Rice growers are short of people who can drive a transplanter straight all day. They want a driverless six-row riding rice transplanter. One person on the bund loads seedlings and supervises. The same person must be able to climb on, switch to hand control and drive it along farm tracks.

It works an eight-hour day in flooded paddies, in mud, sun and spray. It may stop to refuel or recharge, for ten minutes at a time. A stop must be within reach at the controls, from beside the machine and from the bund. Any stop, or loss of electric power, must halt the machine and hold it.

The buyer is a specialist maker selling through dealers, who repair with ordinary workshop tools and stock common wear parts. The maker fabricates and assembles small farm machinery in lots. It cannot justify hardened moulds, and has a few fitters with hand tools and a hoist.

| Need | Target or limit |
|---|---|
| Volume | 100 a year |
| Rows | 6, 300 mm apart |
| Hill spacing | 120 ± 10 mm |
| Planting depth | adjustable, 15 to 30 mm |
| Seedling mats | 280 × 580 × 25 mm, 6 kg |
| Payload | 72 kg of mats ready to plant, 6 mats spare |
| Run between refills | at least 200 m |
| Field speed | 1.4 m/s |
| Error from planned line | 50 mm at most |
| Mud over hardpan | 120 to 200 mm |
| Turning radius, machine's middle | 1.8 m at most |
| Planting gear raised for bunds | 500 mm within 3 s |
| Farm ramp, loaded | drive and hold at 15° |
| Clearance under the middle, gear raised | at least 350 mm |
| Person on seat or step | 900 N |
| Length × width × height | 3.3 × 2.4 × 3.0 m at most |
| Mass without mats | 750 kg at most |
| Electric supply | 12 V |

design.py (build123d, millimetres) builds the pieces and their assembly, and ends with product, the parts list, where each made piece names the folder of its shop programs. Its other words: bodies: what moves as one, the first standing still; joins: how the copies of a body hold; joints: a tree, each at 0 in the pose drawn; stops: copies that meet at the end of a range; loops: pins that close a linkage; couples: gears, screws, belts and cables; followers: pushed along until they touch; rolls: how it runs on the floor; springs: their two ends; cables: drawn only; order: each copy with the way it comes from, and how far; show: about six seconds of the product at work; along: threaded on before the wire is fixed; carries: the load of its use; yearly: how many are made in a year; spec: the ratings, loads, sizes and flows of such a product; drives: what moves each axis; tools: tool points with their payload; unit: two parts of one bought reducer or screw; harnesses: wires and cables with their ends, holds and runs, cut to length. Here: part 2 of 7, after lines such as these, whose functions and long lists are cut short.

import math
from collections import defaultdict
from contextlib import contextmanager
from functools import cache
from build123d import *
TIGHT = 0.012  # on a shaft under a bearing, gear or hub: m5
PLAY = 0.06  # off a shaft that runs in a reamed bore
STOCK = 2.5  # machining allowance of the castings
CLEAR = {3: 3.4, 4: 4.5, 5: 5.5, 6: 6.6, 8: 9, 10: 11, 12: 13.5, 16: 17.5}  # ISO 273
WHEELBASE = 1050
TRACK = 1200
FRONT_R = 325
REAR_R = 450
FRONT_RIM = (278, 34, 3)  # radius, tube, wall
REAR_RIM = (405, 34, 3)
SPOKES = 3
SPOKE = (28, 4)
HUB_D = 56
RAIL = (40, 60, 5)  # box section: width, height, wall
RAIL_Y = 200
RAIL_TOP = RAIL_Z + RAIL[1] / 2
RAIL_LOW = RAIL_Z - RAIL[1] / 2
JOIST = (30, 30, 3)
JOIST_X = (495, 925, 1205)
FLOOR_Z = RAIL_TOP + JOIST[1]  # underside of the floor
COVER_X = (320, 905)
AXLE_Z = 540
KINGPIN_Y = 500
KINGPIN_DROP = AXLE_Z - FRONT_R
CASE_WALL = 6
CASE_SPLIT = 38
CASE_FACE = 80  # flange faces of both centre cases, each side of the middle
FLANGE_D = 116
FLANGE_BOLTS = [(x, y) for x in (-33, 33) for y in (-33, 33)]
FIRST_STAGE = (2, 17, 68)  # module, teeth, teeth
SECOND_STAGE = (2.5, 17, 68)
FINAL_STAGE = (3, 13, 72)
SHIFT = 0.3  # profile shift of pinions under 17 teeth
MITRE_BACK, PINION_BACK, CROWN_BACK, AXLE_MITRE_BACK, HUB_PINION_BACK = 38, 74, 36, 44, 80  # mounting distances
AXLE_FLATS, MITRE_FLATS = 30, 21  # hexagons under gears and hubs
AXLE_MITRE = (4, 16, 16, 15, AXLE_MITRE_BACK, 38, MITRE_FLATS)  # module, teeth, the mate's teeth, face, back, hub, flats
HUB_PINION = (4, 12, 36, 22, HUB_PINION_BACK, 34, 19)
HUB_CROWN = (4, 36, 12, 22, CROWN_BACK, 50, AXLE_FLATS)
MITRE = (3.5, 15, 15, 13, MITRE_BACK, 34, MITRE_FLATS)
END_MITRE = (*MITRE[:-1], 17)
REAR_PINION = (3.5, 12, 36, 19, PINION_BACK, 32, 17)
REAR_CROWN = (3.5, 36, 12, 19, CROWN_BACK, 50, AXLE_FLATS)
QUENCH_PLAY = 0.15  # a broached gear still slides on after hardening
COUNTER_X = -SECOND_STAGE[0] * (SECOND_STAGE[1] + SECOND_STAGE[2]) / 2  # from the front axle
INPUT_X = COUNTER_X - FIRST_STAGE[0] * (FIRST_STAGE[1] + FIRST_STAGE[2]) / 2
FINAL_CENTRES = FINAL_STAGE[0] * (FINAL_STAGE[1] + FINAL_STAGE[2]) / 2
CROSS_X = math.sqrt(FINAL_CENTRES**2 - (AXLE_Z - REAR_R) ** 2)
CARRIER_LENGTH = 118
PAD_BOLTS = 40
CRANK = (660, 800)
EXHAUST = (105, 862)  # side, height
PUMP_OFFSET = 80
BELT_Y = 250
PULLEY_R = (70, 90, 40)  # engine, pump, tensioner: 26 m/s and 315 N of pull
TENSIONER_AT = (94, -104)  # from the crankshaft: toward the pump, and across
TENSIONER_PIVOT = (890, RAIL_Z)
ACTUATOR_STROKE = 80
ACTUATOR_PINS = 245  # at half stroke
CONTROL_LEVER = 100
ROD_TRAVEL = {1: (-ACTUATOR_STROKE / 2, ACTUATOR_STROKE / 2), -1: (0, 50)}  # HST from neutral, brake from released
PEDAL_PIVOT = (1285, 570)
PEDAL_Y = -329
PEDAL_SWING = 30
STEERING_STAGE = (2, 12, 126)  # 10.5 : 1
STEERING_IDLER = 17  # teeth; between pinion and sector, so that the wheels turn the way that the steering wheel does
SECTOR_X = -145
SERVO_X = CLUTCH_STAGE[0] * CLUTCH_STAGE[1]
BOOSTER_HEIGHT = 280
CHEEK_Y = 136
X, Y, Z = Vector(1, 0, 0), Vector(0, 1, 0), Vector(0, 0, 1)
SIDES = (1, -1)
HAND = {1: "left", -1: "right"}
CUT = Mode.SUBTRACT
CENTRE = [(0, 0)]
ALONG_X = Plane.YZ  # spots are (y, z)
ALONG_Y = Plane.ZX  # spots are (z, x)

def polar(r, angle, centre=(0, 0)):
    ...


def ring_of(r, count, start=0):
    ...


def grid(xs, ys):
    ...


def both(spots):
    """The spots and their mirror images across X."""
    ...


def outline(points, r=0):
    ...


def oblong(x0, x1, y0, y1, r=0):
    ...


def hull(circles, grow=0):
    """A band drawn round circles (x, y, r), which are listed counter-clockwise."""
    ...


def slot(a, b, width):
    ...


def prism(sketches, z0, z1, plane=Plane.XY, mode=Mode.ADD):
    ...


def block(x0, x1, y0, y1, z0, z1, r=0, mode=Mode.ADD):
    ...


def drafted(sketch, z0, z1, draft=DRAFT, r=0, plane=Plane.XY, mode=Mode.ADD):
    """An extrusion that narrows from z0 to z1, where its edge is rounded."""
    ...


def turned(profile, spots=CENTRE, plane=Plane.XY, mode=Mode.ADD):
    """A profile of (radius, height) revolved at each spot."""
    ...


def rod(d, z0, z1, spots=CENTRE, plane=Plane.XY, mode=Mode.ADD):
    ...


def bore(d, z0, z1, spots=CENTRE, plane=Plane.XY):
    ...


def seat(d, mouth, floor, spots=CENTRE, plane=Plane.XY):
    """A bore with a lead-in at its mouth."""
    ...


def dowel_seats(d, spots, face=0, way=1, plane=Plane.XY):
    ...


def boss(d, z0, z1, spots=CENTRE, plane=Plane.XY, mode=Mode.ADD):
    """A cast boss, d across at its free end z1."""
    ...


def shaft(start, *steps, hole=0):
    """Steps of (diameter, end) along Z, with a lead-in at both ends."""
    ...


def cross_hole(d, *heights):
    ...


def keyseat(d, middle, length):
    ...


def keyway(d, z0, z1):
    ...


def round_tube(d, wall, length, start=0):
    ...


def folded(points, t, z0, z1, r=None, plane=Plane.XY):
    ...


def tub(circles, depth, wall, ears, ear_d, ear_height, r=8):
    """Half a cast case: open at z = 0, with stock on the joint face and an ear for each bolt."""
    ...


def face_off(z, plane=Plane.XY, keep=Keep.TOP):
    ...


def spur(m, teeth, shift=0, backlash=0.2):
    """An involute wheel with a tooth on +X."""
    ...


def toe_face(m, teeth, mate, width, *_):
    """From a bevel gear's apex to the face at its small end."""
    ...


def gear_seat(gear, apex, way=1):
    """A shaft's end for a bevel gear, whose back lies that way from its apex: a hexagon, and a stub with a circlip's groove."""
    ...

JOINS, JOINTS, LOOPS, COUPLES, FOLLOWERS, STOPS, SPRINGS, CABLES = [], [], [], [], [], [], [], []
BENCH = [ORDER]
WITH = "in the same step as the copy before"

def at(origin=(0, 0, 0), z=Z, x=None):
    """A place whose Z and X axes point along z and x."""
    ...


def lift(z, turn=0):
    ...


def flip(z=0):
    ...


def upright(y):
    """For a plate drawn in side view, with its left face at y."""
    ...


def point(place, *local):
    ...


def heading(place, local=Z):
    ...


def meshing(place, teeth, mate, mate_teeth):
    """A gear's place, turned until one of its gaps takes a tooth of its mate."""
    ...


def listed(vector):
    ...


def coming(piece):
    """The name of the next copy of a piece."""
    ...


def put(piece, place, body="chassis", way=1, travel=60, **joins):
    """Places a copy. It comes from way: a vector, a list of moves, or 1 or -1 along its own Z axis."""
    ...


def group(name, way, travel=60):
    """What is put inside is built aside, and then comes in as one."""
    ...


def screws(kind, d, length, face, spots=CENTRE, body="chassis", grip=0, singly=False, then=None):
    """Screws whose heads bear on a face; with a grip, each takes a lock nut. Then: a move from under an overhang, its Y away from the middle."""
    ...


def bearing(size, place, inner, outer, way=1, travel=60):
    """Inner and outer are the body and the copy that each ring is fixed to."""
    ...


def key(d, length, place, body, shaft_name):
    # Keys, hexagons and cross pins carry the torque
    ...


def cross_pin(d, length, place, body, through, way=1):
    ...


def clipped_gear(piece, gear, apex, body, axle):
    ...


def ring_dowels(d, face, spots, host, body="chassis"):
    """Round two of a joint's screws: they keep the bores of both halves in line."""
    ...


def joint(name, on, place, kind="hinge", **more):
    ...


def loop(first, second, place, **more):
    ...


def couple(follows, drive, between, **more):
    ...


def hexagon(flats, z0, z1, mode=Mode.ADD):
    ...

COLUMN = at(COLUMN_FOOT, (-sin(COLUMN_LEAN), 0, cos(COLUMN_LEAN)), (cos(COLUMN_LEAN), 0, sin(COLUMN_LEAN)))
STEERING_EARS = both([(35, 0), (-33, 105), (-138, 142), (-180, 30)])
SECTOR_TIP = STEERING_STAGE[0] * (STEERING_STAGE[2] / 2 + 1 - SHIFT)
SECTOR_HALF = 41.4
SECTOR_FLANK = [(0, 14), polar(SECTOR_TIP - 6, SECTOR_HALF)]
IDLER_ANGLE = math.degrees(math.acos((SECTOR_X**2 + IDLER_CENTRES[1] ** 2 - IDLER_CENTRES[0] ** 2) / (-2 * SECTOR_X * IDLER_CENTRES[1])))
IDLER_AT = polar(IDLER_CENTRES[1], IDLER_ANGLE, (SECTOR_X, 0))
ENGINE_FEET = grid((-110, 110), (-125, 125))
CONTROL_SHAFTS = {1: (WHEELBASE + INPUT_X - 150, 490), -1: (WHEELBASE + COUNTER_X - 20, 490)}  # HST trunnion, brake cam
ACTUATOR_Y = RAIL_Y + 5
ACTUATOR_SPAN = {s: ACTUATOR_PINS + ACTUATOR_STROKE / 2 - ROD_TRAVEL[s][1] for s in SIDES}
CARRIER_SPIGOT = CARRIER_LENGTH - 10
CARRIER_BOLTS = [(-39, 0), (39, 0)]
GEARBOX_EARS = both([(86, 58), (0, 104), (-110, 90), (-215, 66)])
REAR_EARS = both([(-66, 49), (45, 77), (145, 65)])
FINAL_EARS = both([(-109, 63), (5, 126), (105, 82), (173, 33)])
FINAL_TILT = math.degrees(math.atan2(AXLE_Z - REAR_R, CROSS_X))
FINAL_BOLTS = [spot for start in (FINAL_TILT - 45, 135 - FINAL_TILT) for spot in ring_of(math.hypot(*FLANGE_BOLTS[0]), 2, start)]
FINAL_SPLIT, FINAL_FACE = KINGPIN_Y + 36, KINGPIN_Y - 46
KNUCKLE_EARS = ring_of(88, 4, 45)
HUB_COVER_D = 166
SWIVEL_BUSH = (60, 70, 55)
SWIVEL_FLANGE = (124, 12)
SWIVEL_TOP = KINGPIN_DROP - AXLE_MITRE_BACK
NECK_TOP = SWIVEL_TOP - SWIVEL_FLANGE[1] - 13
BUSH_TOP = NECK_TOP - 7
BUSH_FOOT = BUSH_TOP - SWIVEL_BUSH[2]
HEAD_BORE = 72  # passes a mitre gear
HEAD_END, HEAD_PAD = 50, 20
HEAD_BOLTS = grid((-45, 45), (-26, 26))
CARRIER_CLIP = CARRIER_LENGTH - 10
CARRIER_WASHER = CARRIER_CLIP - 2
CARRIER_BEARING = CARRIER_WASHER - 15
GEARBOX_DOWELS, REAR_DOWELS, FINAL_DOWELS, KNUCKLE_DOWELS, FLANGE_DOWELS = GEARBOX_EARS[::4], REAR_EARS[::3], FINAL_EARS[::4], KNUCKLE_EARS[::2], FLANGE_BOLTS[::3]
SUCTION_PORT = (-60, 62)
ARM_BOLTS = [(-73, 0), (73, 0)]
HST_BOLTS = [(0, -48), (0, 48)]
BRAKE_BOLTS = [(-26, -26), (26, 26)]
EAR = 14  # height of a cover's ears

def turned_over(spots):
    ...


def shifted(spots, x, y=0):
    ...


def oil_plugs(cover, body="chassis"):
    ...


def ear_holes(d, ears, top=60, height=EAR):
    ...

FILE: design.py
def knuckle_pattern():
    """Z runs along the wheel's shaft, Y up the kingpin."""
    lug = [(NECK_TOP - 52, 36), (NECK_TOP - 24, ARM_BOLTS[1][0] + 12), (NECK_TOP + STOCK + 3, ARM_BOLTS[1][0] + 12)]
    with BuildPart() as p:
        turned([(0, -46), (30, -46), (32, -31), (70, -28), (83, -17), (84.5, 0), (83, 36 + STOCK), (0, 36 + STOCK)])
        turned([(0, 44), (31, 46), (41, 66), (44, BUSH_TOP - 24), (52, BUSH_TOP - 10), (52, NECK_TOP + STOCK), (0, NECK_TOP + STOCK + 2)], plane=ALONG_Y)
        for z in (-12, 12):
            drafted(outline([(x, y) for y, x in both(lug)], 4), 0, z)
        for z in (-6, 36 + STOCK):
            turned([(0, 0), (10.5, 0), (9, z), (0, z)], KNUCKLE_EARS)
    return p.part


def knuckle_core():
    with BuildPart() as p:
        turned([(0, -24), (30, -24), (67, -22), (76.5, -13), (76.5, 36 + STOCK), (73, 66), (0, 66)])
        turned([(0, 51), (24, 52), (30, 66), (31, NECK_TOP + 40), (0, NECK_TOP + 42)], plane=ALONG_Y)
    return p.part


KNUCKLE_FACES = [(HUB_COVER_D + 1.5, CENTRE, 36), (21, KNUCKLE_EARS, 36)]  # the neck stands proud of the cover's joint


def make_knuckle():
    with BuildPart() as p:
        add(knuckle_pattern())
        add(knuckle_core(), mode=CUT)
        for d, spots, z in KNUCKLE_FACES:
            bore(d, z, 60, spots)
        face_off(NECK_TOP, ALONG_Y, Keep.BOTTOM)
        seat(47, -24, -38)
        bore(40, -39.5, -24)
        seat(90, NECK_TOP, BUSH_TOP - 5, plane=ALONG_Y)
        seat(SWIVEL_BUSH[1], BUSH_TOP - 5, BUSH_FOOT, plane=ALONG_Y)
        bore(65, HUB_PINION_BACK - 2, BUSH_FOOT, plane=ALONG_Y)
        bore(10, NECK_TOP - 24, NECK_TOP, [(0, x) for x, _ in ARM_BOLTS], ALONG_Y)
        bore(8, 18, 36, KNUCKLE_EARS)
        dowel_seats(8, KNUCKLE_DOWELS, 36, -1)
    return p.part


def axle_flange(x, way):
    """Drafted both ways from the parting line."""
    with BuildPart() as flange:
        rod(FLANGE_D, x - way * 6, x + way * 16, plane=ALONG_X)
        prism(outline(both([(x + way * u, z) for u, z in ((-STOCK - 2, 0), (-STOCK, 60), (13.75, 60), (14.85, 0))])), -60, 60, Plane.XZ, Mode.INTERSECT)
    add(flange.part)


def axle_body(length, far_end):
    """An axle case along X from its flange, with a pad up Y under the frame rail."""
    x = RAIL_Y - CASE_FACE
    axle_flange(0, 1)
    turned([(0, 13), (37.5, 13), (34, 20), (33, length - 85), *far_end], plane=ALONG_X)
    for z in (-54, 54):
        drafted(oblong(x - 13, x + 13, 0, RAIL_LOW - AXLE_Z + STOCK + 2, 3), 0, z)


def axle_faces():
    pad = RAIL_LOW - AXLE_Z
    face_off(0, ALONG_X)
    face_off(pad, ALONG_Y, Keep.BOTTOM)
    bore(CLEAR[10], 0, 16, FLANGE_BOLTS, ALONG_X)
    dowel_seats(10, turned_over(FLANGE_DOWELS), plane=ALONG_X)
    bore(10, pad - 26, pad, [(s * PAD_BOLTS, RAIL_Y - CASE_FACE) for s in SIDES], ALONG_Y)


FRONT_REACH = KINGPIN_Y - CASE_FACE
REAR_REACH = FINAL_FACE - CASE_FACE


def front_axle_pattern():
    end = FRONT_REACH + HEAD_END + STOCK
    with BuildPart() as p:
        axle_body(FRONT_REACH, [(39, FRONT_REACH - 66), (42.5, FRONT_REACH - 50), (42.5, end), (0, end + 1.5)])
        for z in (-56, 56):
            drafted(oblong(FRONT_REACH - 45, FRONT_REACH + 45, -AXLE_MITRE_BACK - STOCK - 2, HEAD_PAD + 4, 3), 0, z, r=3)
    return p.part


def front_axle_core():
    r = HEAD_BORE / 2 - 3
    with BuildPart() as p:
        turned([(0, -47), (27, -45), (27, FRONT_REACH - 42), (r, FRONT_REACH - 40), (r, FRONT_REACH + 90), (0, FRONT_REACH + 92)], plane=ALONG_X)
        turned([(0, -87), (r - 1, -85), (r - 1, 0), (0, 1)], [(0, FRONT_REACH)], ALONG_Y)
    return p.part


def make_front_axle_case():
    bolts, shoulder = shifted(HEAD_BOLTS, 0, FRONT_REACH), FRONT_REACH - AXLE_MITRE_BACK
    with BuildPart() as p:
        add(front_axle_pattern())
        add(front_axle_core(), mode=CUT)
        axle_faces()
        face_off(FRONT_REACH + HEAD_END, ALONG_X, Keep.BOTTOM)
        block(FRONT_REACH - 70, FRONT_REACH + 70, -70, -AXLE_MITRE_BACK, -70, 70, mode=CUT)
        seat(HEAD_BORE, FRONT_REACH + HEAD_END, shoulder, plane=ALONG_X)
        seat(62, shoulder, shoulder - 14, plane=ALONG_X)
        seat(HEAD_BORE - 1, -AXLE_MITRE_BACK, 0, [(0, FRONT_REACH)], ALONG_Y)
        bore(CLEAR[10], -AXLE_MITRE_BACK, HEAD_PAD, bolts, ALONG_Y)
        bore(17.5, HEAD_PAD, 45, bolts, ALONG_Y)
    return p.part


def rear_axle_pattern():
    with BuildPart() as p:
        axle_body(REAR_REACH, [(34, REAR_REACH - 20), (37.5, REAR_REACH - 13), (0, REAR_REACH - 13)])
        axle_flange(REAR_REACH, -1)
    return p.part


def rear_axle_core():
    with BuildPart() as p:
        turned([(0, -47), (27, -45), (26, REAR_REACH + 45), (0, REAR_REACH + 47)], plane=ALONG_X)
    return p.part


def make_rear_axle_case():
    with BuildPart() as p:
        add(rear_axle_pattern())
        add(rear_axle_core(), mode=CUT)
        axle_faces()
        face_off(REAR_REACH, ALONG_X, Keep.BOTTOM)
        bore(CLEAR[10], REAR_REACH - 16, REAR_REACH, FLANGE_BOLTS, ALONG_X)
        dowel_seats(10, turned_over(FLANGE_DOWELS), REAR_REACH, -1, ALONG_X)
    return p.part


def make_bearing_carrier():
    with BuildPart() as p:
        shaft(0, (58 - PLAY, CARRIER_SPIGOT), (96, CARRIER_LENGTH))
        bore(40, 0, CARRIER_LENGTH)
        seat(47, 0, 15)
        seat(47, CARRIER_LENGTH, CARRIER_BEARING)
        bore(CLEAR[8], CARRIER_SPIGOT, CARRIER_LENGTH, CARRIER_BOLTS)
    return p.part


def make_differential():
    with BuildPart() as p:
        shaft(-72, (35, -58), (43, -53), (90, -29), (130, -19), (90, 34), (43, 58), (35, 72))
        bore(CLEAR[8], -29, -19, ring_of(55, 4, 45))
        for s in SIDES:
            bore(25.1, s * 20, s * 72)
            keyway(25, *sorted((s * 20, s * 72)))
    return p.part


def make_ring_gear():
    with BuildPart() as p:
        prism(spur(SECOND_STAGE[0], SECOND_STAGE[2]), 0, 24)
        seat(90.05, 24, 0)
        bore(8, 0, 24, ring_of(55, 4, 45))
    return p.part


def make_countershaft():
    with BuildPart() as p:
        shaft(-111.5, (20 - PLAY, -76), (19, -73), (20 + TIGHT, -58), (28, -54), (26, toe_face(*MITRE)), (20 + TIGHT, 72))
        prism(spur(*SECOND_STAGE[:2]), -54, -28)
        hexagon(MITRE_FLATS + 0.02, toe_face(*MITRE), 58)
        keyseat(20, -96, 28)
    return p.part


def make_counter_gear():
    with BuildPart() as p:
        prism(spur(FIRST_STAGE[0], FIRST_STAGE[2]), 0, 16)
        rod(32, 16, 20)
        hexagon(MITRE_FLATS + QUENCH_PLAY, 0, 20, CUT)
    return p.part


def make_input_pinion():
    with BuildPart() as p:
        prism(spur(*FIRST_STAGE[:2]), 0, 18)
        seat(16, 18, 0)
        keyway(16, 0, 18)
    return p.part


def carrier_shaft(gear, end):
    shaft(0, (25 + TIGHT, CARRIER_WASHER - 0.5), (20 + TIGHT, CARRIER_CLIP + 0.05), (19, CARRIER_CLIP + 1.35), (20 + TIGHT, end))
    gear_seat(gear, -gear[4])
    keyseat(20, end - 17, 28)


def make_output_shaft():
    with BuildPart() as p:
        carrier_shaft(END_MITRE, CARRIER_LENGTH + 36)
    return p.part


def make_pinion_shaft():
    with BuildPart() as p:
        carrier_shaft(REAR_PINION, CARRIER_LENGTH + 61)
        cross_hole(6, CARRIER_LENGTH + 8)
    return p.part


PROPELLER_TURN = -90 / MITRE[1]
PROPELLER_X = (CROSS_X + PINION_BACK + CARRIER_LENGTH + 27, WHEELBASE + COUNTER_X - MITRE_BACK - CARRIER_LENGTH - 2)


def make_propeller_shaft():
    length = PROPELLER_X[1] - PROPELLER_X[0]
    with BuildPart() as p:
        shaft(0, (38, 36), (46, 76), (36, 220), (26, length - 76), (46, length - 36), (38, length))
        for z0, z1 in ((0, 35), (length - 35, length)):
            bore(20, z0, z1)
            keyway(20, z0, z1)
    return p.part


def make_front_half_shaft():
    back = KINGPIN_Y - AXLE_MITRE_BACK
    with BuildPart() as p:
        shaft(24, (25, 72.2), (28, back - 14), (35 + TIGHT, back))  # the shoulder stands against the differential's hub
        keyseat(25, 46, 36)
        gear_seat(AXLE_MITRE, KINGPIN_Y, -1)
    return p.part


def make_kingpin():
    """Takes the drive down through the swivel tube; it carries none of the wheel's load."""
    with BuildPart() as p:
        rod(25 + TIGHT, HUB_PINION_BACK, SWIVEL_TOP)
        gear_seat(HUB_PINION, 0)
        gear_seat(AXLE_MITRE, KINGPIN_DROP, -1)
    return p.part


def make_swivel_tube():
    """Bolted under the axle case: the knuckle steers on it, and the wheel's load goes through it."""
    journal = SWIVEL_BUSH[0] - PLAY
    with BuildPart() as p:
        shaft(HUB_PINION_BACK, (journal, BUSH_FOOT - 1.75), (58.8, BUSH_FOOT - 0.15), (journal, BUSH_TOP), (70, SWIVEL_TOP - SWIVEL_FLANGE[1]), (SWIVEL_FLANGE[0], SWIVEL_TOP), (HEAD_BORE - 1 - PLAY, SWIVEL_TOP + 5))
        bore(40, HUB_PINION_BACK, SWIVEL_TOP)
        bore(61, SWIVEL_TOP, SWIVEL_TOP + 5)
        seat(47, HUB_PINION_BACK, HUB_PINION_BACK + 15)
        seat(47, SWIVEL_TOP, SWIVEL_TOP - 15)
        bore(10, SWIVEL_TOP - SWIVEL_FLANGE[1], SWIVEL_TOP, HEAD_BOLTS)
    return p.part


def make_swivel_bush():
    with BuildPart() as p:
        shaft(BUSH_FOOT, (SWIVEL_BUSH[1], BUSH_TOP - 5), (89.5, BUSH_TOP), hole=SWIVEL_BUSH[0])
    return p.part


def make_snap_ring():
    with BuildPart() as p:
        round_tube(63.4, 2.3, 1.5, BUSH_FOOT - 1.7)
        block(0, 35, -2, 2, 0, BUSH_FOOT, mode=CUT)
    return p.part


def make_sealing_cap():
    with BuildPart() as p:
        rod(HEAD_BORE, 0, 9)
        bore(HEAD_BORE - 5, 0, 7)
    return p.part


def make_wheel_shaft():
    with BuildPart() as p:
        shaft(-38, (20 + TIGHT, -24), (26, CROWN_BACK), (42, 40), (35 + TIGHT, 67.5), (13, 122), (16, 146))
        hexagon(AXLE_FLATS + 0.02, 10, CROWN_BACK)
        hexagon(AXLE_FLATS - 0.1, 67.5, 116)
    return p.part


def make_front_spacer():
    with BuildPart() as p:
        shaft(-24, (32, 6), (42, toe_face(*HUB_CROWN)), hole=26.2)
        bore(36, 9, CROWN_BACK)
    return p.part


def make_rear_spacer():
    with BuildPart() as p:
        shaft(-24, (32, 9.9), hole=26.2)
    return p.part


def make_crown_spacer():
    with BuildPart() as p:
        shaft(CROWN_BACK, (42, 42), (32, 58), hole=25.2)
    return p.part


def make_cross_shaft():
    with BuildPart() as p:
        shaft(-116, (25 + TIGHT, -toe_face(*REAR_CROWN)), (40, 46), (30, 58), (25 + TIGHT, 116))
        hexagon(AXLE_FLATS + 0.02, 0.5 - CROWN_BACK, -toe_face(*REAR_CROWN))
        for s in SIDES:
            keyseat(25, s * 100, 22)
    return p.part


def make_side_clutch():
    with BuildPart() as p:
        shaft(0, (48, 68), hole=25)
        keyway(25, 0, 68)
    return p.part


def make_final_pinion():
    with BuildPart() as p:
        shaft(120, (25 + TIGHT, KINGPIN_Y - 24), (30, KINGPIN_Y + 8), (28, KINGPIN_Y + 40), (20 + TIGHT, KINGPIN_Y + 54))
        prism(spur(*FINAL_STAGE[:2], SHIFT), KINGPIN_Y + 8, KINGPIN_Y + 36)
        keyseat(25, 136, 22)
    return p.part


def make_final_gear():
    with BuildPart() as p:
        prism(spur(FINAL_STAGE[0], FINAL_STAGE[2], -SHIFT), 0, 24)
        rod(50, 24, CROWN_BACK - 10)
        hexagon(AXLE_FLATS + QUENCH_PLAY, 0, CROWN_BACK, CUT)
    return p.part


# ---------------------------------------------------------------- Wheels: rubber cured over a welded rim

HUB_MIDDLE = TRACK / 2 - KINGPIN_Y


def make_wheel_hub():
    with BuildPart() as p:
        shaft(68 - HUB_MIDDLE, (HUB_D, 20))
        hexagon(AXLE_FLATS, -50, 20, CUT)
    return p.part


def rim(radius, d, wall):
    with BuildPart() as p:
        Torus(radius, d / 2)
        Torus(radius, d / 2 - wall, mode=CUT)
    return p.part


def spoke_blank(radius, d, _):
    with BuildPart() as p:
        round_tube(*SPOKE, radius - (d + HUB_D) / 2 + 8, HUB_D / 2 - 3)
    return p.part


def spoke(radius, d, wall):
    """Coped to the hub and to the rim."""
    with BuildPart() as p:
        add(spoke_blank(radius, d, wall))
        cross_hole(HUB_D, 0)
        bore(d, -d, d, [(0, radius - 0.4)], ALONG_X)
    return p.part


def spoke_places():
    return [Rot(0, 0, 360 * k / SPOKES) * at(z=X) for k in range(SPOKES)]


def wheel_insert(radius, d, _):
    with BuildPart() as p:
        add(Rot(0, 0, 60) * Solid.revolve(Plane.XZ * Pos(radius, 0) * Rot(0, 0, 180) * Face(Wire.make_circle(d / 2)), 360, Axis.Z))
        for place in spoke_places():
            rod(SPOKE[0], HUB_D / 2, radius, plane=Plane(place))
    return p.part


def make_front_rim():
    return rim(*FRONT_RIM)


def make_rear_rim():
    return rim(*REAR_RIM)


def make_front_spoke():
    return spoke(*FRONT_RIM)


def make_rear_spoke():
    return spoke(*REAR_RIM)


def make_spoke_web():
    with BuildPart() as p:
        rod(580, 0, 4)
        bore(520, 0, 4, ring_of(365, SPOKES, 180 / SPOKES))
        bore(HUB_D + 0.4, 0, 4)
    return p.part


def make_front_web():
    with BuildPart() as p:
        rod(480, 0, 3)
        bore(190, 0, 3, ring_of(130, SPOKES, 180 / SPOKES))
        bore(HUB_D + 0.4, 0, 3)
    return p.part


def make_front_tyre():
    lugs, half = 18, 39
    with BuildPart() as p:
        turned([(244, 0), (247, 16), (262, 32), (285, 36), (302, 28), (309, 0), (302, -28), (285, -36), (262, -32), (247, -16)])
        for s in SIDES:
            foot, crest = (Wire.make_polygon([(r0, -w0, z), (r1, -w1, z), (r1, w1, z), (r0, w0, z)]) for r0, r1, w0, w1, z in ((303, FRONT_R, 21, 11, 0), (280, FRONT_R - 5, 19, 8, s * half)))
            lug = Solid.make_loft([foot, crest], ruled=True)
            add([Rot(0, 0, 360 / lugs * (k + (s < 0) / 2)) * lug for k in range(lugs)])
        add(wheel_insert(*FRONT_RIM), mode=CUT)
    return p.part


def make_rear_tyre():
    paddles = 9
    corners = lambda r0, r1, w0, w1, z: Wire.make_polygon([(r0, -w0, z), (r1, -w1, z), (r1, w1, z), (r0, w0, z)])
    with BuildPart() as p:
        turned([(380, 0), (384, 14), (398, 24), (416, 24), (428, 16), (432, 0), (428, -16), (416, -24), (398, -24), (384, -14)])
        lug = Solid.make_loft([corners(414, REAR_R - 3, 22, 10, -25), corners(421, REAR_R, 24, 12, 0), corners(414, REAR_R - 3, 22, 10, 25)], ruled=True)
        paddle = Solid.make_loft([corners(385, REAR_R - 6, 5, 4, -62), corners(372, REAR_R, 11, 9, 0), corners(385, REAR_R - 6, 5, 4, 62)], ruled=True)
        add([Rot(0, 0, 180 + 120 / paddles * k) * (lug if k % 3 else paddle) for k in range(3 * paddles)])
        add(wheel_insert(*REAR_RIM), mode=CUT)
    return p.part


# ---------------------------------------------------------------- Engine, hydrostatic transmission, brake and their actuators

MOUNT_HEIGHT = 30
ENGINE_BASE = RAIL_LOW + MOUNT_HEIGHT - CRANK[1]
PUMP_AT = (WHEELBASE + INPUT_X - PUMP_OFFSET, AXLE_Z)
FILTER_CAN = (-45, 22)
TRUNNION = (-150, AXLE_Z - CONTROL_SHAFTS[1][1])
BRAKE_CAM = (-20, CONTROL_SHAFTS[-1][1] - AXLE_Z)
BELT_PLANE = at((CRANK[0], BELT_Y, CRANK[1]), Y, (PUMP_AT[0] - CRANK[0], 0, PUMP_AT[1] - CRANK[1]))
TENSIONER_ARM = point(BELT_PLANE, TENSIONER_AT) - Vector(TENSIONER_PIVOT[0], BELT_Y, TENSIONER_PIVOT[1])
RAIL_FACE = RAIL_Y + RAIL[0] / 2
SPRING_ARM, CABLE_ARM = 70, 118  # of the brake lever
SPRING_Y, SPRING_POST_Z, SPRING_PEG = -163, 670, 14
BRAKE_SPRING = (4.5, 32, SPRING_POST_Z - CONTROL_SHAFTS[-1][1] - SPRING_PEG)  # 650 N with the brake released, 250 N with it on
PEDAL = upright(PEDAL_Y) * Pos(PEDAL_PIVOT) * lift(0, PEDAL_SWING / 2)
PEDAL_ARM = (28, 10, 245)  # width, thickness, length
PEDAL_GAP = 13  # to its bracket
PEDAL_CABLE, PEDAL_HOOK, PEDAL_STOP, PEDAL_SWITCH = (0, 125), (60, 0), (-20, 55), (-12.5, 90)
CABLE_SLACK = 8  # the pedal clears its switch before the cable pulls
PAD_SCREWS = [(6, 210), (6, 240)]
PEDAL_SPRING = (1.4, 12, 86)
PEDAL_ANCHOR = point(PEDAL, PEDAL_HOOK) + Z * (PEDAL_SPRING[2] + 8)
SWITCH_REACH = 19.5  # from its face to its nut


def make_engine():
    with BuildPart() as p:
        block(-130, 130, -145, 145, ENGINE_BASE, ENGINE_BASE + 12, 15)
        prism(oblong(-125, 125, ENGINE_BASE + 10, 95, 40), -105, 105, Plane.XZ)
        rod(110, 105, 170, plane=ALONG_Y)
        turned([(0, -182), (60, -182), (96, -160), (96, -105), (0, -105)], plane=ALONG_Y)  # fan housing
        block(-45, 45, -45, 45, 95, 215, 15)
        for z in range(105, 200, 16):
            block(-70, 70, -70, 70, z, z + 5, 20)  # cooling fins
        block(-55, 55, -60, 60, 205, 235, 15)
        rod(100, -90, 130, [(160, -125)], ALONG_Y)  # silencer
        rod(30, -100, 100, [(0, 160)], ALONG_X)
        rod(28, EXHAUST[1] - CRANK[1] - 14, 140, [(-150, EXHAUST[0])])
        rod(24, COVER_X[0] + 30 - CRANK[0], -150, [(EXHAUST[0], EXHAUST[1] - CRANK[1])], ALONG_X)  # outlet
        bore(21, COVER_X[0] - CRANK[0], -170, [(EXHAUST[0], EXHAUST[1] - CRANK[1])], ALONG_X)
        block(85, 150, -95, 70, 110, 210, 15)  # air cleaner
        rod(70, -100, 30, [(20, 150)], ALONG_Y)  # starter
        bore(CLEAR[8], ENGINE_BASE, ENGINE_BASE + 12, ENGINE_FEET)
        bore(20.1, 120, 170, plane=ALONG_Y)
        sockets("Engine")
    return p.part


def stub(d, start, end, pin=None):
    with BuildPart() as p:
        shaft(start, (d, end))
        if pin:
            cross_hole(6, pin)
    return p.part


def make_crankshaft():
    return stub(20, 120, BELT_Y + 11, BELT_Y - 19)


def make_engine_mount():
    with BuildPart() as p:
        rod(40, 0, MOUNT_HEIGHT)
        bore(8, 0, 11)
        bore(8, MOUNT_HEIGHT - 11, MOUNT_HEIGHT)
    return p.part


def groove(r):
    """A rim for one SPA belt, ISO 4183."""
    return [(r + 3, -10), (r + 3, -6.5), (r - 11, -2), (r - 11, 2), (r + 3, 6.5), (r + 3, 10)]


def pulley(r):
    with BuildPart() as p:
        turned([(10, -27), (17, -27), (17, -10), *groove(r), (10, 10)])
        cross_hole(6, -19)
    return p.part


def make_tensioner_pulley():
    with BuildPart() as p:
        turned([(20.5, -10), *groove(PULLEY_R[2]), (20.5, 10)])
        seat(46.98, 10, -7)  # N7
    return p.part


def make_tensioner_arm():
    with BuildPart() as p:
        prism(hull([(0, 0, 20), (TENSIONER_ARM.length, 0, 17)]), 0, 8)
        bore(CLEAR[10], 0, 8)
        bore(16.2, 0, 8, [(TENSIONER_ARM.length, 0)])
    return p.part


def make_tensioner_stud():
    with BuildPart() as p:
        shaft(RAIL_FACE + 2 - BELT_Y, (16, RAIL_FACE + 8 - BELT_Y), (26, -7), (20 + TIGHT, 7.05), (19, 8.35), (20, 11))
    return p.part


def make_engine_pulley():
    return pulley(PULLEY_R[0])


def make_pump_pulley():
    return pulley(PULLEY_R[1])


def make_drive_belt():
    circles = [(0, 0, PULLEY_R[0]), (*TENSIONER_AT, PULLEY_R[2]), (math.dist(CRANK, PUMP_AT), 0, PULLEY_R[1])]
    with BuildPart() as p:
        prism(hull(circles, 3), -3.3, 3.3)
        prism(hull(circles, -7), -4, 4, mode=CUT)
    return p.part


def make_hst_case():
    with BuildPart() as p:
        prism(slot(*HST_BOLTS, 26), CASE_FACE, CASE_FACE + 15)
        prism(hull([(0, 0, 36), (*TRUNNION, 24), (-PUMP_OFFSET, 0, 46)]), CASE_FACE + 0.5, 176)
        rod(96, CASE_FACE + 0.5, 180, [(-PUMP_OFFSET, 0)])
        rod(49.9, CASE_FACE - 8, CASE_FACE + 1)
        bore(CLEAR[10], CASE_FACE, CASE_FACE + 15, HST_BOLTS)
        bore(20, CASE_FACE + 15, 180, HST_BOLTS)
        bore(20.1, 60, 120)
        bore(20.1, 140, 180, [(-PUMP_OFFSET, 0)])
        bore(16.1, 150, 180, [TRUNNION])
        block(-45, -26, -74, -30, 98, 170, 3)  # ports
        block(-105, -80, 30, 97, CASE_FACE + 0.5, 106, 3)
        sockets("Hst case")
    return p.part


def make_oil_filter():
    """On the gearbox, which with the axle tubes and knuckles is the sump of the HST, the steering and the lift."""
    with BuildPart() as p:
        shaft(-11, (16, 0), (24, 38))
        prism(hull([(0, 0, 14), (*FILTER_CAN, 30)]), 6, 34)
        turned([(0, 34), (33, 34), (33, 92), (27, 99), (0, 99)], [FILTER_CAN])
        bore(12, -11, 20)
        sockets("Oil filter")
    return p.part


def make_hst_motor_shaft():
    with BuildPart() as p:
        shaft(37, (16 + TIGHT, 55), (20, 120))
        bore(5, 37, 50)
        keyseat(16, 46, 16)
    return p.part


def make_hst_pump_shaft():
    return stub(20, 140, BELT_Y + 11, BELT_Y - 19)


def control_shaft():
    with BuildPart() as p:
        rod(16, 150, ACTUATOR_Y - 18)
        block(-5.5, 5.5, -5.5, 5.5, ACTUATOR_Y - 18, ACTUATOR_Y - 10.5)
        bore(6, ACTUATOR_Y - 28, ACTUATOR_Y)
    return p.part


def make_hst_trunnion():
    return control_shaft()


def make_brake_case():
    with BuildPart() as p:
        rod(92, CASE_FACE, CASE_FACE + 36)
        prism(hull([(0, 0, 26), (*BRAKE_CAM, 18)]), CASE_FACE + 30, 176)
        bore(CLEAR[8], CASE_FACE, 176, BRAKE_BOLTS)
        bore(15, CASE_FACE + EAR, 176, BRAKE_BOLTS)
        bore(50.2, CASE_FACE, CASE_FACE + 32)
        bore(16.1, 150, 180, [BRAKE_CAM])
        sockets("Brake case")
    return p.part


def make_brake_discs():
    with BuildPart() as p:
        rod(32, CASE_FACE + 4, CASE_FACE + 32)
        for z in range(6, 30, 6):
            rod(50, CASE_FACE + z, CASE_FACE + z + 2)
        bore(20, CASE_FACE, CASE_FACE + 32)
        keyway(20, CASE_FACE, CASE_FACE + 32)
    return p.part


def make_brake_cam():
    return control_shaft()


def make_control_lever():
    with BuildPart() as p:
        prism(hull([(0, 0, 16), (CONTROL_LEVER, 0, 11)]), -4, 4)
        block(-5.6, 5.6, -5.6, 5.6, -4, 4, mode=CUT)
        bore(6, -4, 4, [(CONTROL_LEVER, 0)])
    return p.part


def make_brake_lever():
    """Its spring applies the brake, and its actuator holds it off for as long as it has current."""
    with BuildPart() as p:
        prism(hull([(0, 0, 16), (CABLE_ARM, 0, 11), (0, SPRING_ARM, 15)]), -4, 4)
        block(-5.6, 5.6, -5.6, 5.6, -4, 4, mode=CUT)
        bore(6, -4, 4, [(CONTROL_LEVER, 0), (CABLE_ARM, 0)])
    return p.part


def make_spring_post():
    """The spring's hook lies in its groove."""
    with BuildPart() as p:
        shaft(0, (SPRING_PEG, 12.5), (11, 27), (SPRING_PEG, 37))
    return p.part


def coil(wire, d, length):
    with BuildPart() as p:
        round_tube(d, wire, length)
    return p.part


def make_brake_spring():
    return coil(*BRAKE_SPRING)


def make_pedal_spring():
    return coil(*PEDAL_SPRING)


def make_pedal_bracket():
    (x, z), joist, nose = PEDAL_PIVOT, JOIST_X[2] + JOIST[0] / 2, PEDAL_ANCHOR.X + 13
    seen = lambda spot: [(point(PEDAL, spot).X, point(PEDAL, spot).Z)]
    with BuildPart() as p:
        prism(outline([(joist - 28, RAIL_TOP), (joist, RAIL_TOP), (joist, FLOOR_Z - 4), (nose, FLOOR_Z - 4), (nose, z + 90), (x + 33, z + 50), (x + 20, z - 22), (x - 18, z - 22)], 3), 0, 8)
        bore(19.97, 0, 8, [PEDAL_PIVOT])
        bore(12, 0, 8, seen(PEDAL_STOP))
        bore(8, 0, 8, seen(PEDAL_SWITCH))
        bore(6, 0, 8, [(PEDAL_ANCHOR.X, PEDAL_ANCHOR.Z)])
    return p.part


def make_brake_pedal():
    width, t, length = PEDAL_ARM
    with BuildPart() as p:
        prism(slot((0, 0), (0, length), width), 0, t)
        prism(hull([(0, 0, 25), (*PEDAL_HOOK, 10)]), 0, t)
        bore(32, 0, t)
        bore(6, 0, t, [PEDAL_CABLE, PEDAL_HOOK, *PAD_SCREWS])
    return p.part


def make_pedal_pad():
    back, low, high = -PEDAL_ARM[0] / 2 - 4, PAD_SCREWS[0][1] - 15, PAD_SCREWS[1][1] + 20
    with BuildPart() as p:
        folded([(75, back), (0, back), (0, 16)], 4, low, high, plane=ALONG_Y)
        bore(CLEAR[6], -4, 0, PAD_SCREWS)
        bore(10, back - 4, back, grid((low + 14, (low + high) / 2, high - 14), (24, 42, 60)), ALONG_X)  # mud drops through
    return p.part


def make_proximity_switch():
    with BuildPart() as p:
        rod(8, 0, 35)
        hexagon(13, SWITCH_REACH, SWITCH_REACH + 4)
        sockets("Proximity switch")
    return p.part


def make_actuator_case():
    with BuildPart() as p:
        prism(slot((0, 0), (30, 0), 20), -9.9, 9.9)
        rod(34, 28, 185, plane=ALONG_X)
        rod(36, 28, 115, [(-35, 0)], ALONG_X)
        prism(slot((0, 0), (-35, 0), 38), 28, 50, ALONG_X)
        bore(8.1, -10, 10)
        bore(19.1, 52, 185, plane=ALONG_X)
        sockets("Actuator case")
    return p.part


def make_actuator_rod():
    with BuildPart() as p:
        rod(19, 52 + ACTUATOR_STROKE / 2, ACTUATOR_PINS, plane=ALONG_X)
        rod(21, -9.9, 9.9, [(ACTUATOR_PINS, 0)])
        bore(8.1, -10, 10, [(ACTUATOR_PINS, 0)])
    return p.part


def make_shoulder_screw(length):
    with BuildPart() as p:
        shaft(-8, (6, 0), (8, length), (13, length + 5.5))
        hexagon(4, length + 2, length + 6, CUT)
    return p.part


def wheel_shaft(place, body, gear, gear_place, spacer, case, cover):
    """A wheel's shaft with its gear and both bearings."""
    with group(f"{body} shaft", heading(place), 90):
        axle = put("Wheel shaft", place, body)
        wheel = put(gear, place * gear_place, body, -1, 80, press=[axle] * (gear != "Final gear"))
        put(spacer, place, body, -1)
        bearing("6204", place * lift(-38), (body, axle), case, -1)
        bearing("6007", place * lift(40), (body, axle), (case[0], coming(cover)), travel=110)
        put("Seal sleeve", place * lift(54), body, travel=100, press=axle)
    return wheel


def fit_wheel(end, place, body):
    middle = place * lift(HUB_MIDDLE)
    with group(body, heading(place), 120):
        hoop = put(f"{end} rim", middle, body)
        spokes = [put(f"{end} spoke", middle * spot, body, [heading(middle * spot) * -8, heading(place) * 60], weld=hoop) for spot in spoke_places()]
        hub = put("Wheel hub", middle, body, -1, weld=spokes)
        put("Spoke web" if end == "Rear" else "Front web", middle * lift(SPOKE[0] / 2), body, weld=[hub, *spokes])
        formed_in_place(f"{end} tyre", middle, body, "poured", overmould=hoop)  # pressed and cured in a hot mould
    put("Washer 17x50x5", place * lift(120), body, travel=30)
    put("Nut M16", place * lift(125), body, travel=30)


def formed_in_place(piece, place, body, how, **joins):
    name = put(piece, place, body, **joins)
    BENCH[-1][-1] = {"put": [name], "in_place": how}
    return name


def carrier(place, turn, shaft_piece, piece, gear, end):
    """A shaft in two bearings behind a seal, with a bevel gear on its inner end and a key in its outer."""
    body, spin = "propeller shaft", place * lift(0, turn)
    with group(shaft_piece.lower(), heading(place), 160):
        sleeve = put("Bearing carrier", place)
        for z, way in ((0, -1), (CARRIER_BEARING, 1)):
            bearing("32005", place * lift(z), (body, coming(shaft_piece)), ("chassis", sleeve), way)  # back to back; the washer is chosen to take up their play
        axle = put(shaft_piece, spin, body, travel=160)
        wheel = clipped_gear(piece, gear, spin * lift(-gear[4]), body, axle)
        put("Washer 20.2x28x2", place * lift(CARRIER_WASHER), body, travel=80)
        put("Circlip 20", place * lift(CARRIER_CLIP + 0.1), body, travel=80, snap=axle)
        put("Seal 20x47x7", place * flip(CARRIER_LENGTH - 0.5), way=-1, travel=80, press=sleeve)
    screws("Cap screw", 8, 25, place * lift(CARRIER_LENGTH), CARRIER_BOLTS)
    if gear is REAR_PINION:
        put("Small sprocket", spin * lift(CARRIER_LENGTH + SPROCKET_HUB), body, travel=70, press=axle)
        cross_pin(6, 30, spin * lift(CARRIER_LENGTH + 8), body, axle)
    key(20, 28, spin * lift(CARRIER_LENGTH + end - 17), body, axle)
    return axle, wheel


def axle_case(piece, x, s, host):
    out = at((x, 0, AXLE_Z), Y * s)
    ring_dowels(10, out * lift(CASE_FACE), FLANGE_DOWELS, host)
    case = put(piece, at((x, s * CASE_FACE, AXLE_Z), X * s, Y * s), way=Y * s, travel=80)
    screws("Cap screw", 10, 35, out * lift(CASE_FACE + 14.4), FLANGE_BOLTS, singly=True)
    return case

def front_side(s, mesh, host):
    side, out = HAND[s], at((WHEELBASE, 0, AXLE_Z), Y * s)
    half = out * lift(0, s * mesh)
    case = axle_case("Front axle case", WHEELBASE, s, host)
    with group(f"{side} half shaft", Y * s, 540):
        axle = put("Front half shaft", half, "differential")
        key(25, 36, half * lift(46), "differential", axle)
        bearing("6007", half * lift(KINGPIN_Y - AXLE_MITRE_BACK - 14), ("differential", axle), ("chassis", case))
        driver = clipped_gear("Axle mitre", AXLE_MITRE, half * flip(KINGPIN_Y), "differential", axle)
    pin_body, swivel, wheel = f"{side} kingpin", f"{side} knuckle", f"{side} front wheel"
    foot = Pos(WHEELBASE, s * KINGPIN_Y, FRONT_R)
    hub = foot * at(z=Y * s, x=X * -s)
    top = meshing(foot * flip(KINGPIN_DROP), AXLE_MITRE[1], half * flip(KINGPIN_Y), AXLE_MITRE[2])
    pin = top * flip(KINGPIN_DROP)
    spin = meshing(hub * lift(0, 90), HUB_CROWN[1], pin, HUB_CROWN[2])
    with group(pin_body, -Z, 40):
        tube = put("Swivel tube", foot)
        for z, way in ((HUB_PINION_BACK, -1), (SWIVEL_TOP - 15, 1)):
            bearing("32005", pin * lift(z), (pin_body, coming("Kingpin")), ("chassis", tube), way)  # back to back, shimmed under the circlips
        kingpin = put("Kingpin", pin, pin_body, travel=140)
        pinion = clipped_gear("Hub pinion", HUB_PINION, pin, pin_body, kingpin)
        driven = clipped_gear("Axle mitre", AXLE_MITRE, top, pin_body, kingpin)
    screws("Cap screw", 10, 75, foot * lift(KINGPIN_DROP + HEAD_PAD), HEAD_BOLTS)
    put("Sealing cap", out * lift(KINGPIN_Y + HEAD_END - 9), press=case)
    knuckle = coming("Knuckle")
    put("Steering arm", foot * (lift(NECK_TOP) if s > 0 else flip(NECK_TOP + 12)), swivel, -Z, 120)
    put("Seal 70x90x7", foot * flip(NECK_TOP), swivel, travel=110, press=knuckle)
    put("Swivel bush", foot, swivel, -1, 100, press=knuckle)
    put("Snap ring", foot, way=-1, travel=40, snap=tube)
    with group(swivel, -Z, 110):
        put("Knuckle", hub, swivel)
        crown = wheel_shaft(spin, wheel, "Hub crown wheel", Pos(), "Front spacer", (swivel, knuckle), "Hub cover")
        ring_dowels(8, hub * lift(36), KNUCKLE_DOWELS, knuckle, swivel)
        cover = put("Hub cover", hub * lift(36), swivel, travel=120)
        screws("Cap screw", 8, 30, hub * lift(36 + EAR), KNUCKLE_EARS, swivel)
        oil_plugs("Hub cover", swivel)
        put("Seal 45x55x7", hub * lift(59), swivel, travel=90, press=cover)
    screws("Cap screw", 10, 35, foot * lift(NECK_TOP + 12), ARM_BOLTS, swivel)
    joint(pin_body, "chassis", foot * lift(BUSH_TOP))
    joint(swivel, "chassis", foot * lift(BUSH_TOP - SWIVEL_BUSH[2] / 2))
    joint(wheel, swivel, foot * at((0, s * HUB_MIDDLE, 0), Y))
    couple(pin_body, "differential", [driven, driver], ratio=-s)
    couple(wheel, pin_body, [crown, pinion], ratio=-s * HUB_PINION[1] / HUB_PINION[2], unit=True)  # steering also rolls the wheel by a third of its angle
    return "Front", spin, wheel


def front_axle():
    centre = at((WHEELBASE, 0, AXLE_Z), Y)
    right = at((WHEELBASE + COUNTER_X, 0, AXLE_Z), -Y)
    counter, hst = centre * Pos(COUNTER_X, 0), centre * Pos(INPUT_X, 0)
    mesh = 180 / SECOND_STAGE[2]
    ring = centre * lift(0, mesh)
    with group("front axle", -Z, 200):
        case, lid = put("Gearbox case", centre * flip(CASE_SPLIT)), coming("Gearbox lid")
        bearing("6204", counter * lift(-72), ("countershaft", "Countershaft-1"), ("chassis", case), travel=120)
        with group("differential", Y, 120):
            cage = put("Differential", ring, "differential")
            ring_gear = put("Ring gear", ring * lift(-53), "differential", -1)
            screws("Cap screw", 8, 25, ring * lift(-19), ring_of(55, 4, 45), "differential")
            for z, way, half in ((-72, -1, case), (58, 1, lid)):
                bearing("6007", ring * lift(z), ("differential", cage), ("chassis", half), way)
        with group("countershaft", Y, 160):
            axle = put("Countershaft", counter, "countershaft")
            mitre = put("Mitre gear", counter, "countershaft", press=axle)
            wheel = put("Counter gear", counter * lift(MITRE_BACK), "countershaft")
            bearing("6204", counter * lift(58), ("countershaft", axle), ("chassis", lid))
        ring_dowels(8, centre * lift(CASE_SPLIT), GEARBOX_DOWELS, case)
        put("Gearbox lid", centre * lift(CASE_SPLIT))
        screws("Cap screw", 8, 30, centre * lift(CASE_SPLIT + EAR), GEARBOX_EARS)
        oil_plugs("Gearbox lid")
        put("Oil filter", centre * Pos(*SUCTION_PORT, CASE_SPLIT + 32), travel=14)
        back = at((WHEELBASE + COUNTER_X - MITRE_BACK, 0, AXLE_Z), -X, Z)
        output, output_mitre = carrier(back, PROPELLER_TURN, "Output shaft", "End mitre", END_MITRE, 36)
        with group("hydrostatic transmission", Y, 60):
            put("Hst case", hst)
            motor = put("Hst motor shaft", hst * lift(0, 180), "HST motor", WITH)
            put("Hst pump shaft", hst * Pos(-PUMP_OFFSET, 0), "HST pump", WITH)
            put("Hst trunnion", hst * Pos(TRUNNION), "HST lever", WITH)
            key(16, 16, hst * lift(46, 180), "HST motor", motor)
            pinion = put("Input pinion", hst * lift(37, 180), "HST motor", -1, press=motor)
            put("Washer 5.3x20x1.5", hst * flip(37), "HST motor")
            screws("Button screw", 5, 12, hst * flip(35.5), body="HST motor")
        screws("Cap screw", 10, 35, hst * lift(CASE_FACE + 15), HST_BOLTS, then=Y * 120)
        key(20, 28, counter * lift(-96), "countershaft", axle)
        put("Brake case", right)
        put("Brake discs", right, "countershaft", WITH)  # they float on their key
        put("Brake cam", right * Pos(BRAKE_CAM), "brake lever", WITH)
        screws("Cap screw", 8, 25, right * lift(CASE_FACE + EAR), BRAKE_BOLTS)
        wheels = [front_side(s, mesh, half) for s, half in zip(SIDES, (lid, case))]
        put("Propeller shaft", at((PROPELLER_X[0], 0, AXLE_Z), X, Z) * lift(0, -PROPELLER_TURN), "propeller shaft", -1, press=[output, "Pinion shaft-1"])
    screws("Cap screw", 10, 75, Pos(WHEELBASE, 0, RAIL_TOP), grid((-PAD_BOLTS, PAD_BOLTS), (-RAIL_Y, RAIL_Y)))
    for name, place in (("differential", centre), ("countershaft", counter), ("propeller shaft", at(back.position, X))):
        joint(name, "chassis", place)
    joint("HST motor", "chassis", hst * lift(90), after={"lift": 0, "unit": 0})
    couple("propeller shaft", "countershaft", [output_mitre, mitre], ratio=1)
    couple("differential", "countershaft", [ring_gear, axle], ratio=-SECOND_STAGE[1] / SECOND_STAGE[2])
    couple("countershaft", "HST motor", [wheel, pinion], ratio=-FIRST_STAGE[1] / FIRST_STAGE[2])
    return wheels


def rear_axle():
    centre, wheels = at((CROSS_X, 0, AXLE_Z), Y), []
    mesh = (180 - PROPELLER_TURN * REAR_PINION[1]) / REAR_PINION[2]
    cross = centre * lift(0, mesh)
    nose = at((CROSS_X + PINION_BACK, 0, AXLE_Z), X, Z)
    ratio = FINAL_STAGE[2] / FINAL_STAGE[1]
    with group("rear axle", -X, 60):
        case, lid = put("Rear case", centre * flip(CASE_SPLIT)), coming("Rear lid")
        with group("cross shaft", Y, 160):
            axle = put("Cross shaft", cross, "cross shaft")
            crown = put("Crown wheel", cross * flip(), "cross shaft", travel=110, press=axle)
            put("Crown spacer", cross * flip(), "cross shaft", travel=90)
            for z, way, half in ((-73, -1, case), (58, 1, lid)):
                bearing("6205", cross * lift(z), ("cross shaft", axle), ("chassis", half), way)
        ring_dowels(8, centre * lift(CASE_SPLIT), REAR_DOWELS, case)
        put("Rear lid", centre * lift(CASE_SPLIT), travel=90)
        screws("Cap screw", 8, 30, centre * lift(CASE_SPLIT + EAR), REAR_EARS)
        oil_plugs("Rear lid")
        _, pinion = carrier(nose, -PROPELLER_TURN, "Pinion shaft", "Bevel pinion", REAR_PINION, 61)
        for s, host in zip(SIDES, (lid, case)):
            body, out = f"{HAND[s]} rear wheel", at((CROSS_X, 0, AXLE_Z), Y * s)
            half = out * lift(0, s * mesh)
            key(25, 22, half * lift(100), "cross shaft", axle)
            clutch = put("Side clutch", half * lift(84), "cross shaft", press=axle)  # it frees the outer wheel in a turn
            ring_dowels(10, out * lift(FINAL_FACE), FLANGE_DOWELS, axle_case("Rear axle case", CROSS_X, s, host))
            final = at((0, 0, REAR_R), Y * s, (CROSS_X, 0, AXLE_Z - REAR_R))
            housing = put("Final case", final * flip(FINAL_SPLIT), way=-1)
            screws("Cap screw", 10, 35, final * flip(FINAL_FACE - 14.4), shifted(FINAL_BOLTS, FINAL_CENTRES), singly=True)
            with group(f"{HAND[s]} final pinion", Y * s, 420):
                driver = put("Final pinion", half, "cross shaft", press=clutch)
                bearing("6205", half * lift(KINGPIN_Y - 39), ("cross shaft", driver), ("chassis", housing), -1, 360)
                key(25, 22, half * lift(136), "cross shaft", driver)
            tooth = (180 - (s * (mesh + FINAL_TILT) - 180) * FINAL_STAGE[1]) % 360 / FINAL_STAGE[2]
            spin = final * lift(KINGPIN_Y, tooth - 45 * s - 5 * (tooth > 2.5))
            wheel = wheel_shaft(spin, body, "Final gear", lift(10), "Rear spacer", ("chassis", housing), "Final cover")
            bearing("6204", half * lift(KINGPIN_Y + 40), ("cross shaft", driver), ("chassis", coming("Final cover")))
            ring_dowels(8, final * lift(FINAL_SPLIT), FINAL_DOWELS, housing)
            cover = put("Final cover", final * lift(FINAL_SPLIT), travel=120)
            screws("Cap screw", 8, 30, final * lift(FINAL_SPLIT + EAR), FINAL_EARS)
            oil_plugs("Final cover")
            put("Seal 45x55x7", final * lift(KINGPIN_Y + 59), travel=90, press=cover)
            joint(body, "chassis", at((0, s * TRACK / 2, REAR_R), Y))
            couple(body, "cross shaft", [wheel, driver], ratio=-1 / ratio)
            wheels.append(("Rear", spin, body))
    screws("Cap screw", 10, 75, Pos(CROSS_X, 0, RAIL_TOP), grid((-PAD_BOLTS, PAD_BOLTS), (-RAIL_Y, RAIL_Y)))
    joint("cross shaft", "chassis", centre)
    couple("cross shaft", "propeller shaft", [crown, pinion], ratio=REAR_PINION[1] / REAR_PINION[2])
    return wheels


def fit_engine():
    crank, pump = (at((x, 0, z), Y) for x, z in (CRANK, PUMP_AT))
    for k, spot in enumerate(ENGINE_FEET):
        put("Engine mount", Pos(CRANK[0], 0, RAIL_LOW) * Pos(spot), way=WITH if k else 1)
    for feet, then in ((ENGINE_FEET[:2], -Z * 40), (ENGINE_FEET[2:], Y * 150)):
        screws("Bolt", 8, 16, Pos(CRANK[0], 0) * flip(RAIL_LOW - 8), feet, singly=True, then=then)
    put("Engine", Pos(CRANK[0], 0, CRANK[1]), travel=300)
    put("Crankshaft", crank, "crankshaft", WITH)
    screws("Cap screw", 8, 20, Pos(CRANK[0], 0, RAIL_LOW + MOUNT_HEIGHT + 12), ENGINE_FEET, singly=True, then=Y * 30)
    for s, name in ((1, "HST"), (-1, "brake")):
        x, z = CONTROL_SHAFTS[s]
        lever = at((x, s * (ACTUATOR_Y - 14), z), Y * s, Z)
        base = at((x - ACTUATOR_SPAN[s], s * ACTUATOR_Y, z + CONTROL_LEVER), -Y)
        eye = base * Pos(ACTUATOR_SPAN[s], 0)
        if s > 0:
            put("Control lever", lever, "HST lever", travel=12)
        else:
            with group("brake lever", -Y, 60):
                plate = put("Brake lever", lever, "brake lever")
                put("Spring post", lever * Pos(0, SPRING_ARM) * flip(-4), "brake lever", weld=plate)
        put("Washer 6.4x18x1.6", lever * lift(4), f"{name} lever", travel=10)
        screws("Bolt", 6, 16, lever * lift(5.6), body=f"{name} lever")
        put("Actuator case", base, f"{name} actuator", Y * s, 8)
        put("Actuator rod", eye * Pos(-ACTUATOR_PINS, 0), f"{name} rod", WITH)
        put("Shoulder screw 20", at(base.position - Y * s * 10, Y * s), travel=28)
        put("Shoulder screw 20", lever * Pos(CONTROL_LEVER, 0, 4), f"{name} lever", travel=28)
        joint(f"{name} lever", "chassis", lever)
        joint(f"{name} actuator", "chassis", base)
        joint(f"{name} rod", f"{name} actuator", base * at((150, 0, 0), X), "slide", range=list(ROD_TRAVEL[s]))
        loop(f"{name} rod", f"{name} lever", eye)
    for piece, place, body, axle in (("Engine pulley", crank, "crankshaft", "Crankshaft-1"), ("Pump pulley", pump, "HST pump", "Hst pump shaft-1")):
        put(piece, place * lift(BELT_Y), body, travel=40, press=axle)
        cross_pin(6, 30, place * lift(BELT_Y - 19), body, axle)
        joint(body, "chassis", place * lift(160))
    pivot = at((TENSIONER_PIVOT[0], RAIL_FACE, TENSIONER_PIVOT[1]), Y, TENSIONER_ARM)
    wheel = BELT_PLANE * Pos(TENSIONER_AT)
    with group("belt tensioner", Y, 20):  # swung out by hand on the slack side, and clamped by its bolt
        lever = put("Tensioner arm", pivot)
        stud = put("Tensioner stud", wheel, weld=lever)
        with group("tensioner pulley", Y, 30):
            idler = put("Tensioner pulley", wheel, "tensioner")
            bearing("6204", wheel * lift(-7), ("chassis", stud), ("tensioner", idler))
        put("Circlip 20", wheel * lift(7.1), snap=stud)
    screws("Cap screw", 10, 75, pivot * lift(8), grip=RAIL[0] + 8)
    joint("tensioner", "chassis", wheel)
    belt = formed_in_place("Drive belt", BELT_PLANE, "chassis", "wound")  # endless, laid over the pulleys with the tensioner slack
    couple("tensioner", "crankshaft", [idler, "Engine pulley-1"], belt=belt)
    couple("HST pump", "crankshaft", ["Pump pulley-1", "Engine pulley-1"], belt=belt)  # oil takes the drive on to the HST motor at the ratio that its lever sets


def hook_spring(piece, length, foot, body, way):
    spring = put(piece, Pos(foot), way=way, travel=30)
    SPRINGS.append({"copy": spring, "from": [body, listed(foot)], "to": ["chassis", listed(foot + Z * length)]})


def fit_brake_controls():
    (x, z), t, body = CONTROL_SHAFTS[-1], PEDAL_ARM[1], "brake pedal"
    hook_spring("Brake spring", BRAKE_SPRING[2], Vector(x - SPRING_ARM, SPRING_Y, z + SPRING_PEG / 2), "brake lever", X)
    half, outside = (HITCH_HALF - CHEEK_Y) / 2, t + PEDAL_GAP + 8
    pivot = PEDAL * lift(outside - half)
    pin = put("Short pin", pivot, press="Pedal bracket-1")
    stop = put("Dowel 12x40", PEDAL * Pos(*PEDAL_STOP, outside - 40), press="Pedal bracket-1")
    put("Proximity switch", PEDAL * Pos(*PEDAL_SWITCH, outside - SWITCH_REACH), travel=25)  # opens as the pedal leaves its stop, which frees both actuators
    with group(body, [Y * 48, -Z * 20]):
        pedal = put("Brake pedal", PEDAL, body)
        put("Link eye", PEDAL * lift(t / 2), body, weld=pedal)
        put("Shoulder screw 13", PEDAL * Pos(*PEDAL_HOOK, t), body, travel=12)
        put("Shoulder screw 13", PEDAL * Pos(PEDAL_CABLE) * flip(), body, travel=12)
    for height, way in ((half + 0.35, 1), (-half - 1.55, -1)):
        put("Circlip 20", pivot * lift(height), way=way, travel=10, snap=pin)
    put("Shoulder screw 13", at(PEDAL_ANCHOR - Y * (t + PEDAL_GAP), Y), travel=12)
    hook_spring("Pedal spring", PEDAL_SPRING[2], point(PEDAL, *PEDAL_HOOK, t + PEDAL_GAP / 2) + Z * 4, body, X)
    peg = at((x, 10 - ACTUATOR_Y, z + CABLE_ARM), -Y)
    put("Shoulder screw 13", peg, "brake lever", travel=12)
    first, last = point(peg, 0, 0, 10), point(PEDAL, *PEDAL_CABLE, -4)
    chord, droop = (last - first).normalized(), Z * math.sqrt(6 * CABLE_SLACK / (last - first).length)
    CABLES.append({"d": 3, "finish": "steel", "through": [[name, listed(spot), listed(way.normalized())] for name, spot, way in (("brake lever", first, chord - droop), (body, last, chord + droop))]})
    joint(body, "chassis", PEDAL * flip(t / 2), range=[0, PEDAL_SWING])
    COUPLES.append({"follows": body, "drive": "brake lever", "cable": True, "ratio": -1})  # with no foot on the pedal the cable goes slack instead
    STOPS.append({"joint": body, "at": 0, "between": [pedal, stop]})


# ---------------------------------------------------------------- Steering

PITMAN_BALL = (127, 50)  # the tie rods cross, which turns the inner wheel 45 degrees and the outer 27
PITMAN_Z = -114
STEERING_EAR = 12.5
KNUCKLE_BALL = (100, 28)
BALL_HEIGHT = 22
ROD_END = 45
TIE_ROD = 490
ROD_THREAD = 34
STEERING_CASE = both([(0, 0, 30), (-6, 29, 28), (-88, 60, 66), (-136, 102, 36), (SECTOR_X, 0, 33)])
IDLER_PLACE = COLUMN * Pos(IDLER_AT) * lift(0, IDLER_ANGLE)
COLUMN_SPIN = meshing(COLUMN, STEERING_STAGE[1], IDLER_PLACE, STEERING_IDLER)
CLUTCH_CASE = [(0, 0, 56), (SERVO_X, 0, 56)]
CLUTCH_EARS = both([(SERVO_X + 52, 30), (SERVO_X - 20, 61), (-42, 42)])
BOOSTER_TOP = ring_of(30, 3, 60)
BOOSTER_PORTS = {"P": (155, 215), "T": (122, 195)}  # side and height of each elbow pipe; they turn down, so that the hoses bend once
BOOSTER_PIPES = (-30, 175)
REDUCER_BOLTS = ring_of(26, 4, 45)
GEAR_Z = BOOSTER_HEIGHT + 18
CLUTCH_SPLIT = BOOSTER_HEIGHT + 36
DOGS = [(0, -16), (0, 16)]
FORK_AT = (36, 0, GEAR_Z + 33)
FORK_PIN = (-4.5, -FORK_AT[0])
DASH_SCREWS = [(0, -28), (0, 28)]
CLUTCH_LEVER = (10, 0, 14, [(0, -57, 0), (0, 245, 0), (-110, 245, 0)])  # out through the seam of bonnet and console
DOG_SWITCH = (14, 31, 51)  # on the lid, over the fork
DASH_STOP = (20, 95)
KEYPAD_AT = (95, 0)
KEYPAD_SCREWS = [(KEYPAD_AT[0], y) for y in (-46, 46)]


def steering_case_casting():
    with BuildPart() as p:
        boss(46, -STOCK, 93.7 + STOCK, [(SECTOR_X, 0)])
        boss(34, -STOCK, 43)
        boss(28, -STOCK, 42, turned_over([IDLER_AT]))
        tub(STEERING_CASE, 30, CASE_WALL, STEERING_EARS, 18, STEERING_EAR + 1.5)
    return p.part


def make_steering_case():
    with BuildPart() as p:
        add(steering_case_casting())
        face_off(0)
        face_off(93.7, keep=Keep.BOTTOM)
        seat(30, 93.7, 24, [(SECTOR_X, 0)])
        seat(18, 24, 36)
        bore(12, 24, 42, turned_over([IDLER_AT]))
        ear_holes(8, STEERING_EARS, 95, STEERING_EAR)
    return p.part


def make_steering_pinion():
    with BuildPart() as p:
        shaft(-43, (14 - PLAY, -31.8), (19, -10), (16 + TIGHT, 30))
        prism(spur(*STEERING_STAGE[:2], SHIFT), -29, -10)
        keyseat(16, 18, 16)
    return p.part


def make_steering_idler():
    with BuildPart() as p:
        shaft(-31.7, (22, -8.3))
        prism(spur(STEERING_STAGE[0], STEERING_IDLER), -29, -10)
        bore(12.05, -32, 0)
    return p.part


def sector_blank():
    with BuildPart() as p:
        rod(2 * SECTOR_TIP, 0, 15)
        prism(outline(both([*SECTOR_FLANK, polar(190, SECTOR_HALF)])), 0, 15, mode=Mode.INTERSECT)
        rod(48, 0, 15)
        bore(20, 0, 15)
    return p.part


def make_steering_sector():
    with BuildPart() as p:
        add(sector_blank())
        prism(spur(STEERING_STAGE[0], STEERING_STAGE[2], -SHIFT), 0, 15, mode=Mode.INTERSECT)
        hexagon(21, 0, 15, CUT)
    return p.part


def make_sector_shaft():
    with BuildPart() as p:
        shaft(PITMAN_Z, (25 - PLAY, -27), (12, -1))
        hexagon(21.02, -27, -12)
        bore(8.1, -4, -1)
        cross_hole(3, -10.4)
    return p.part
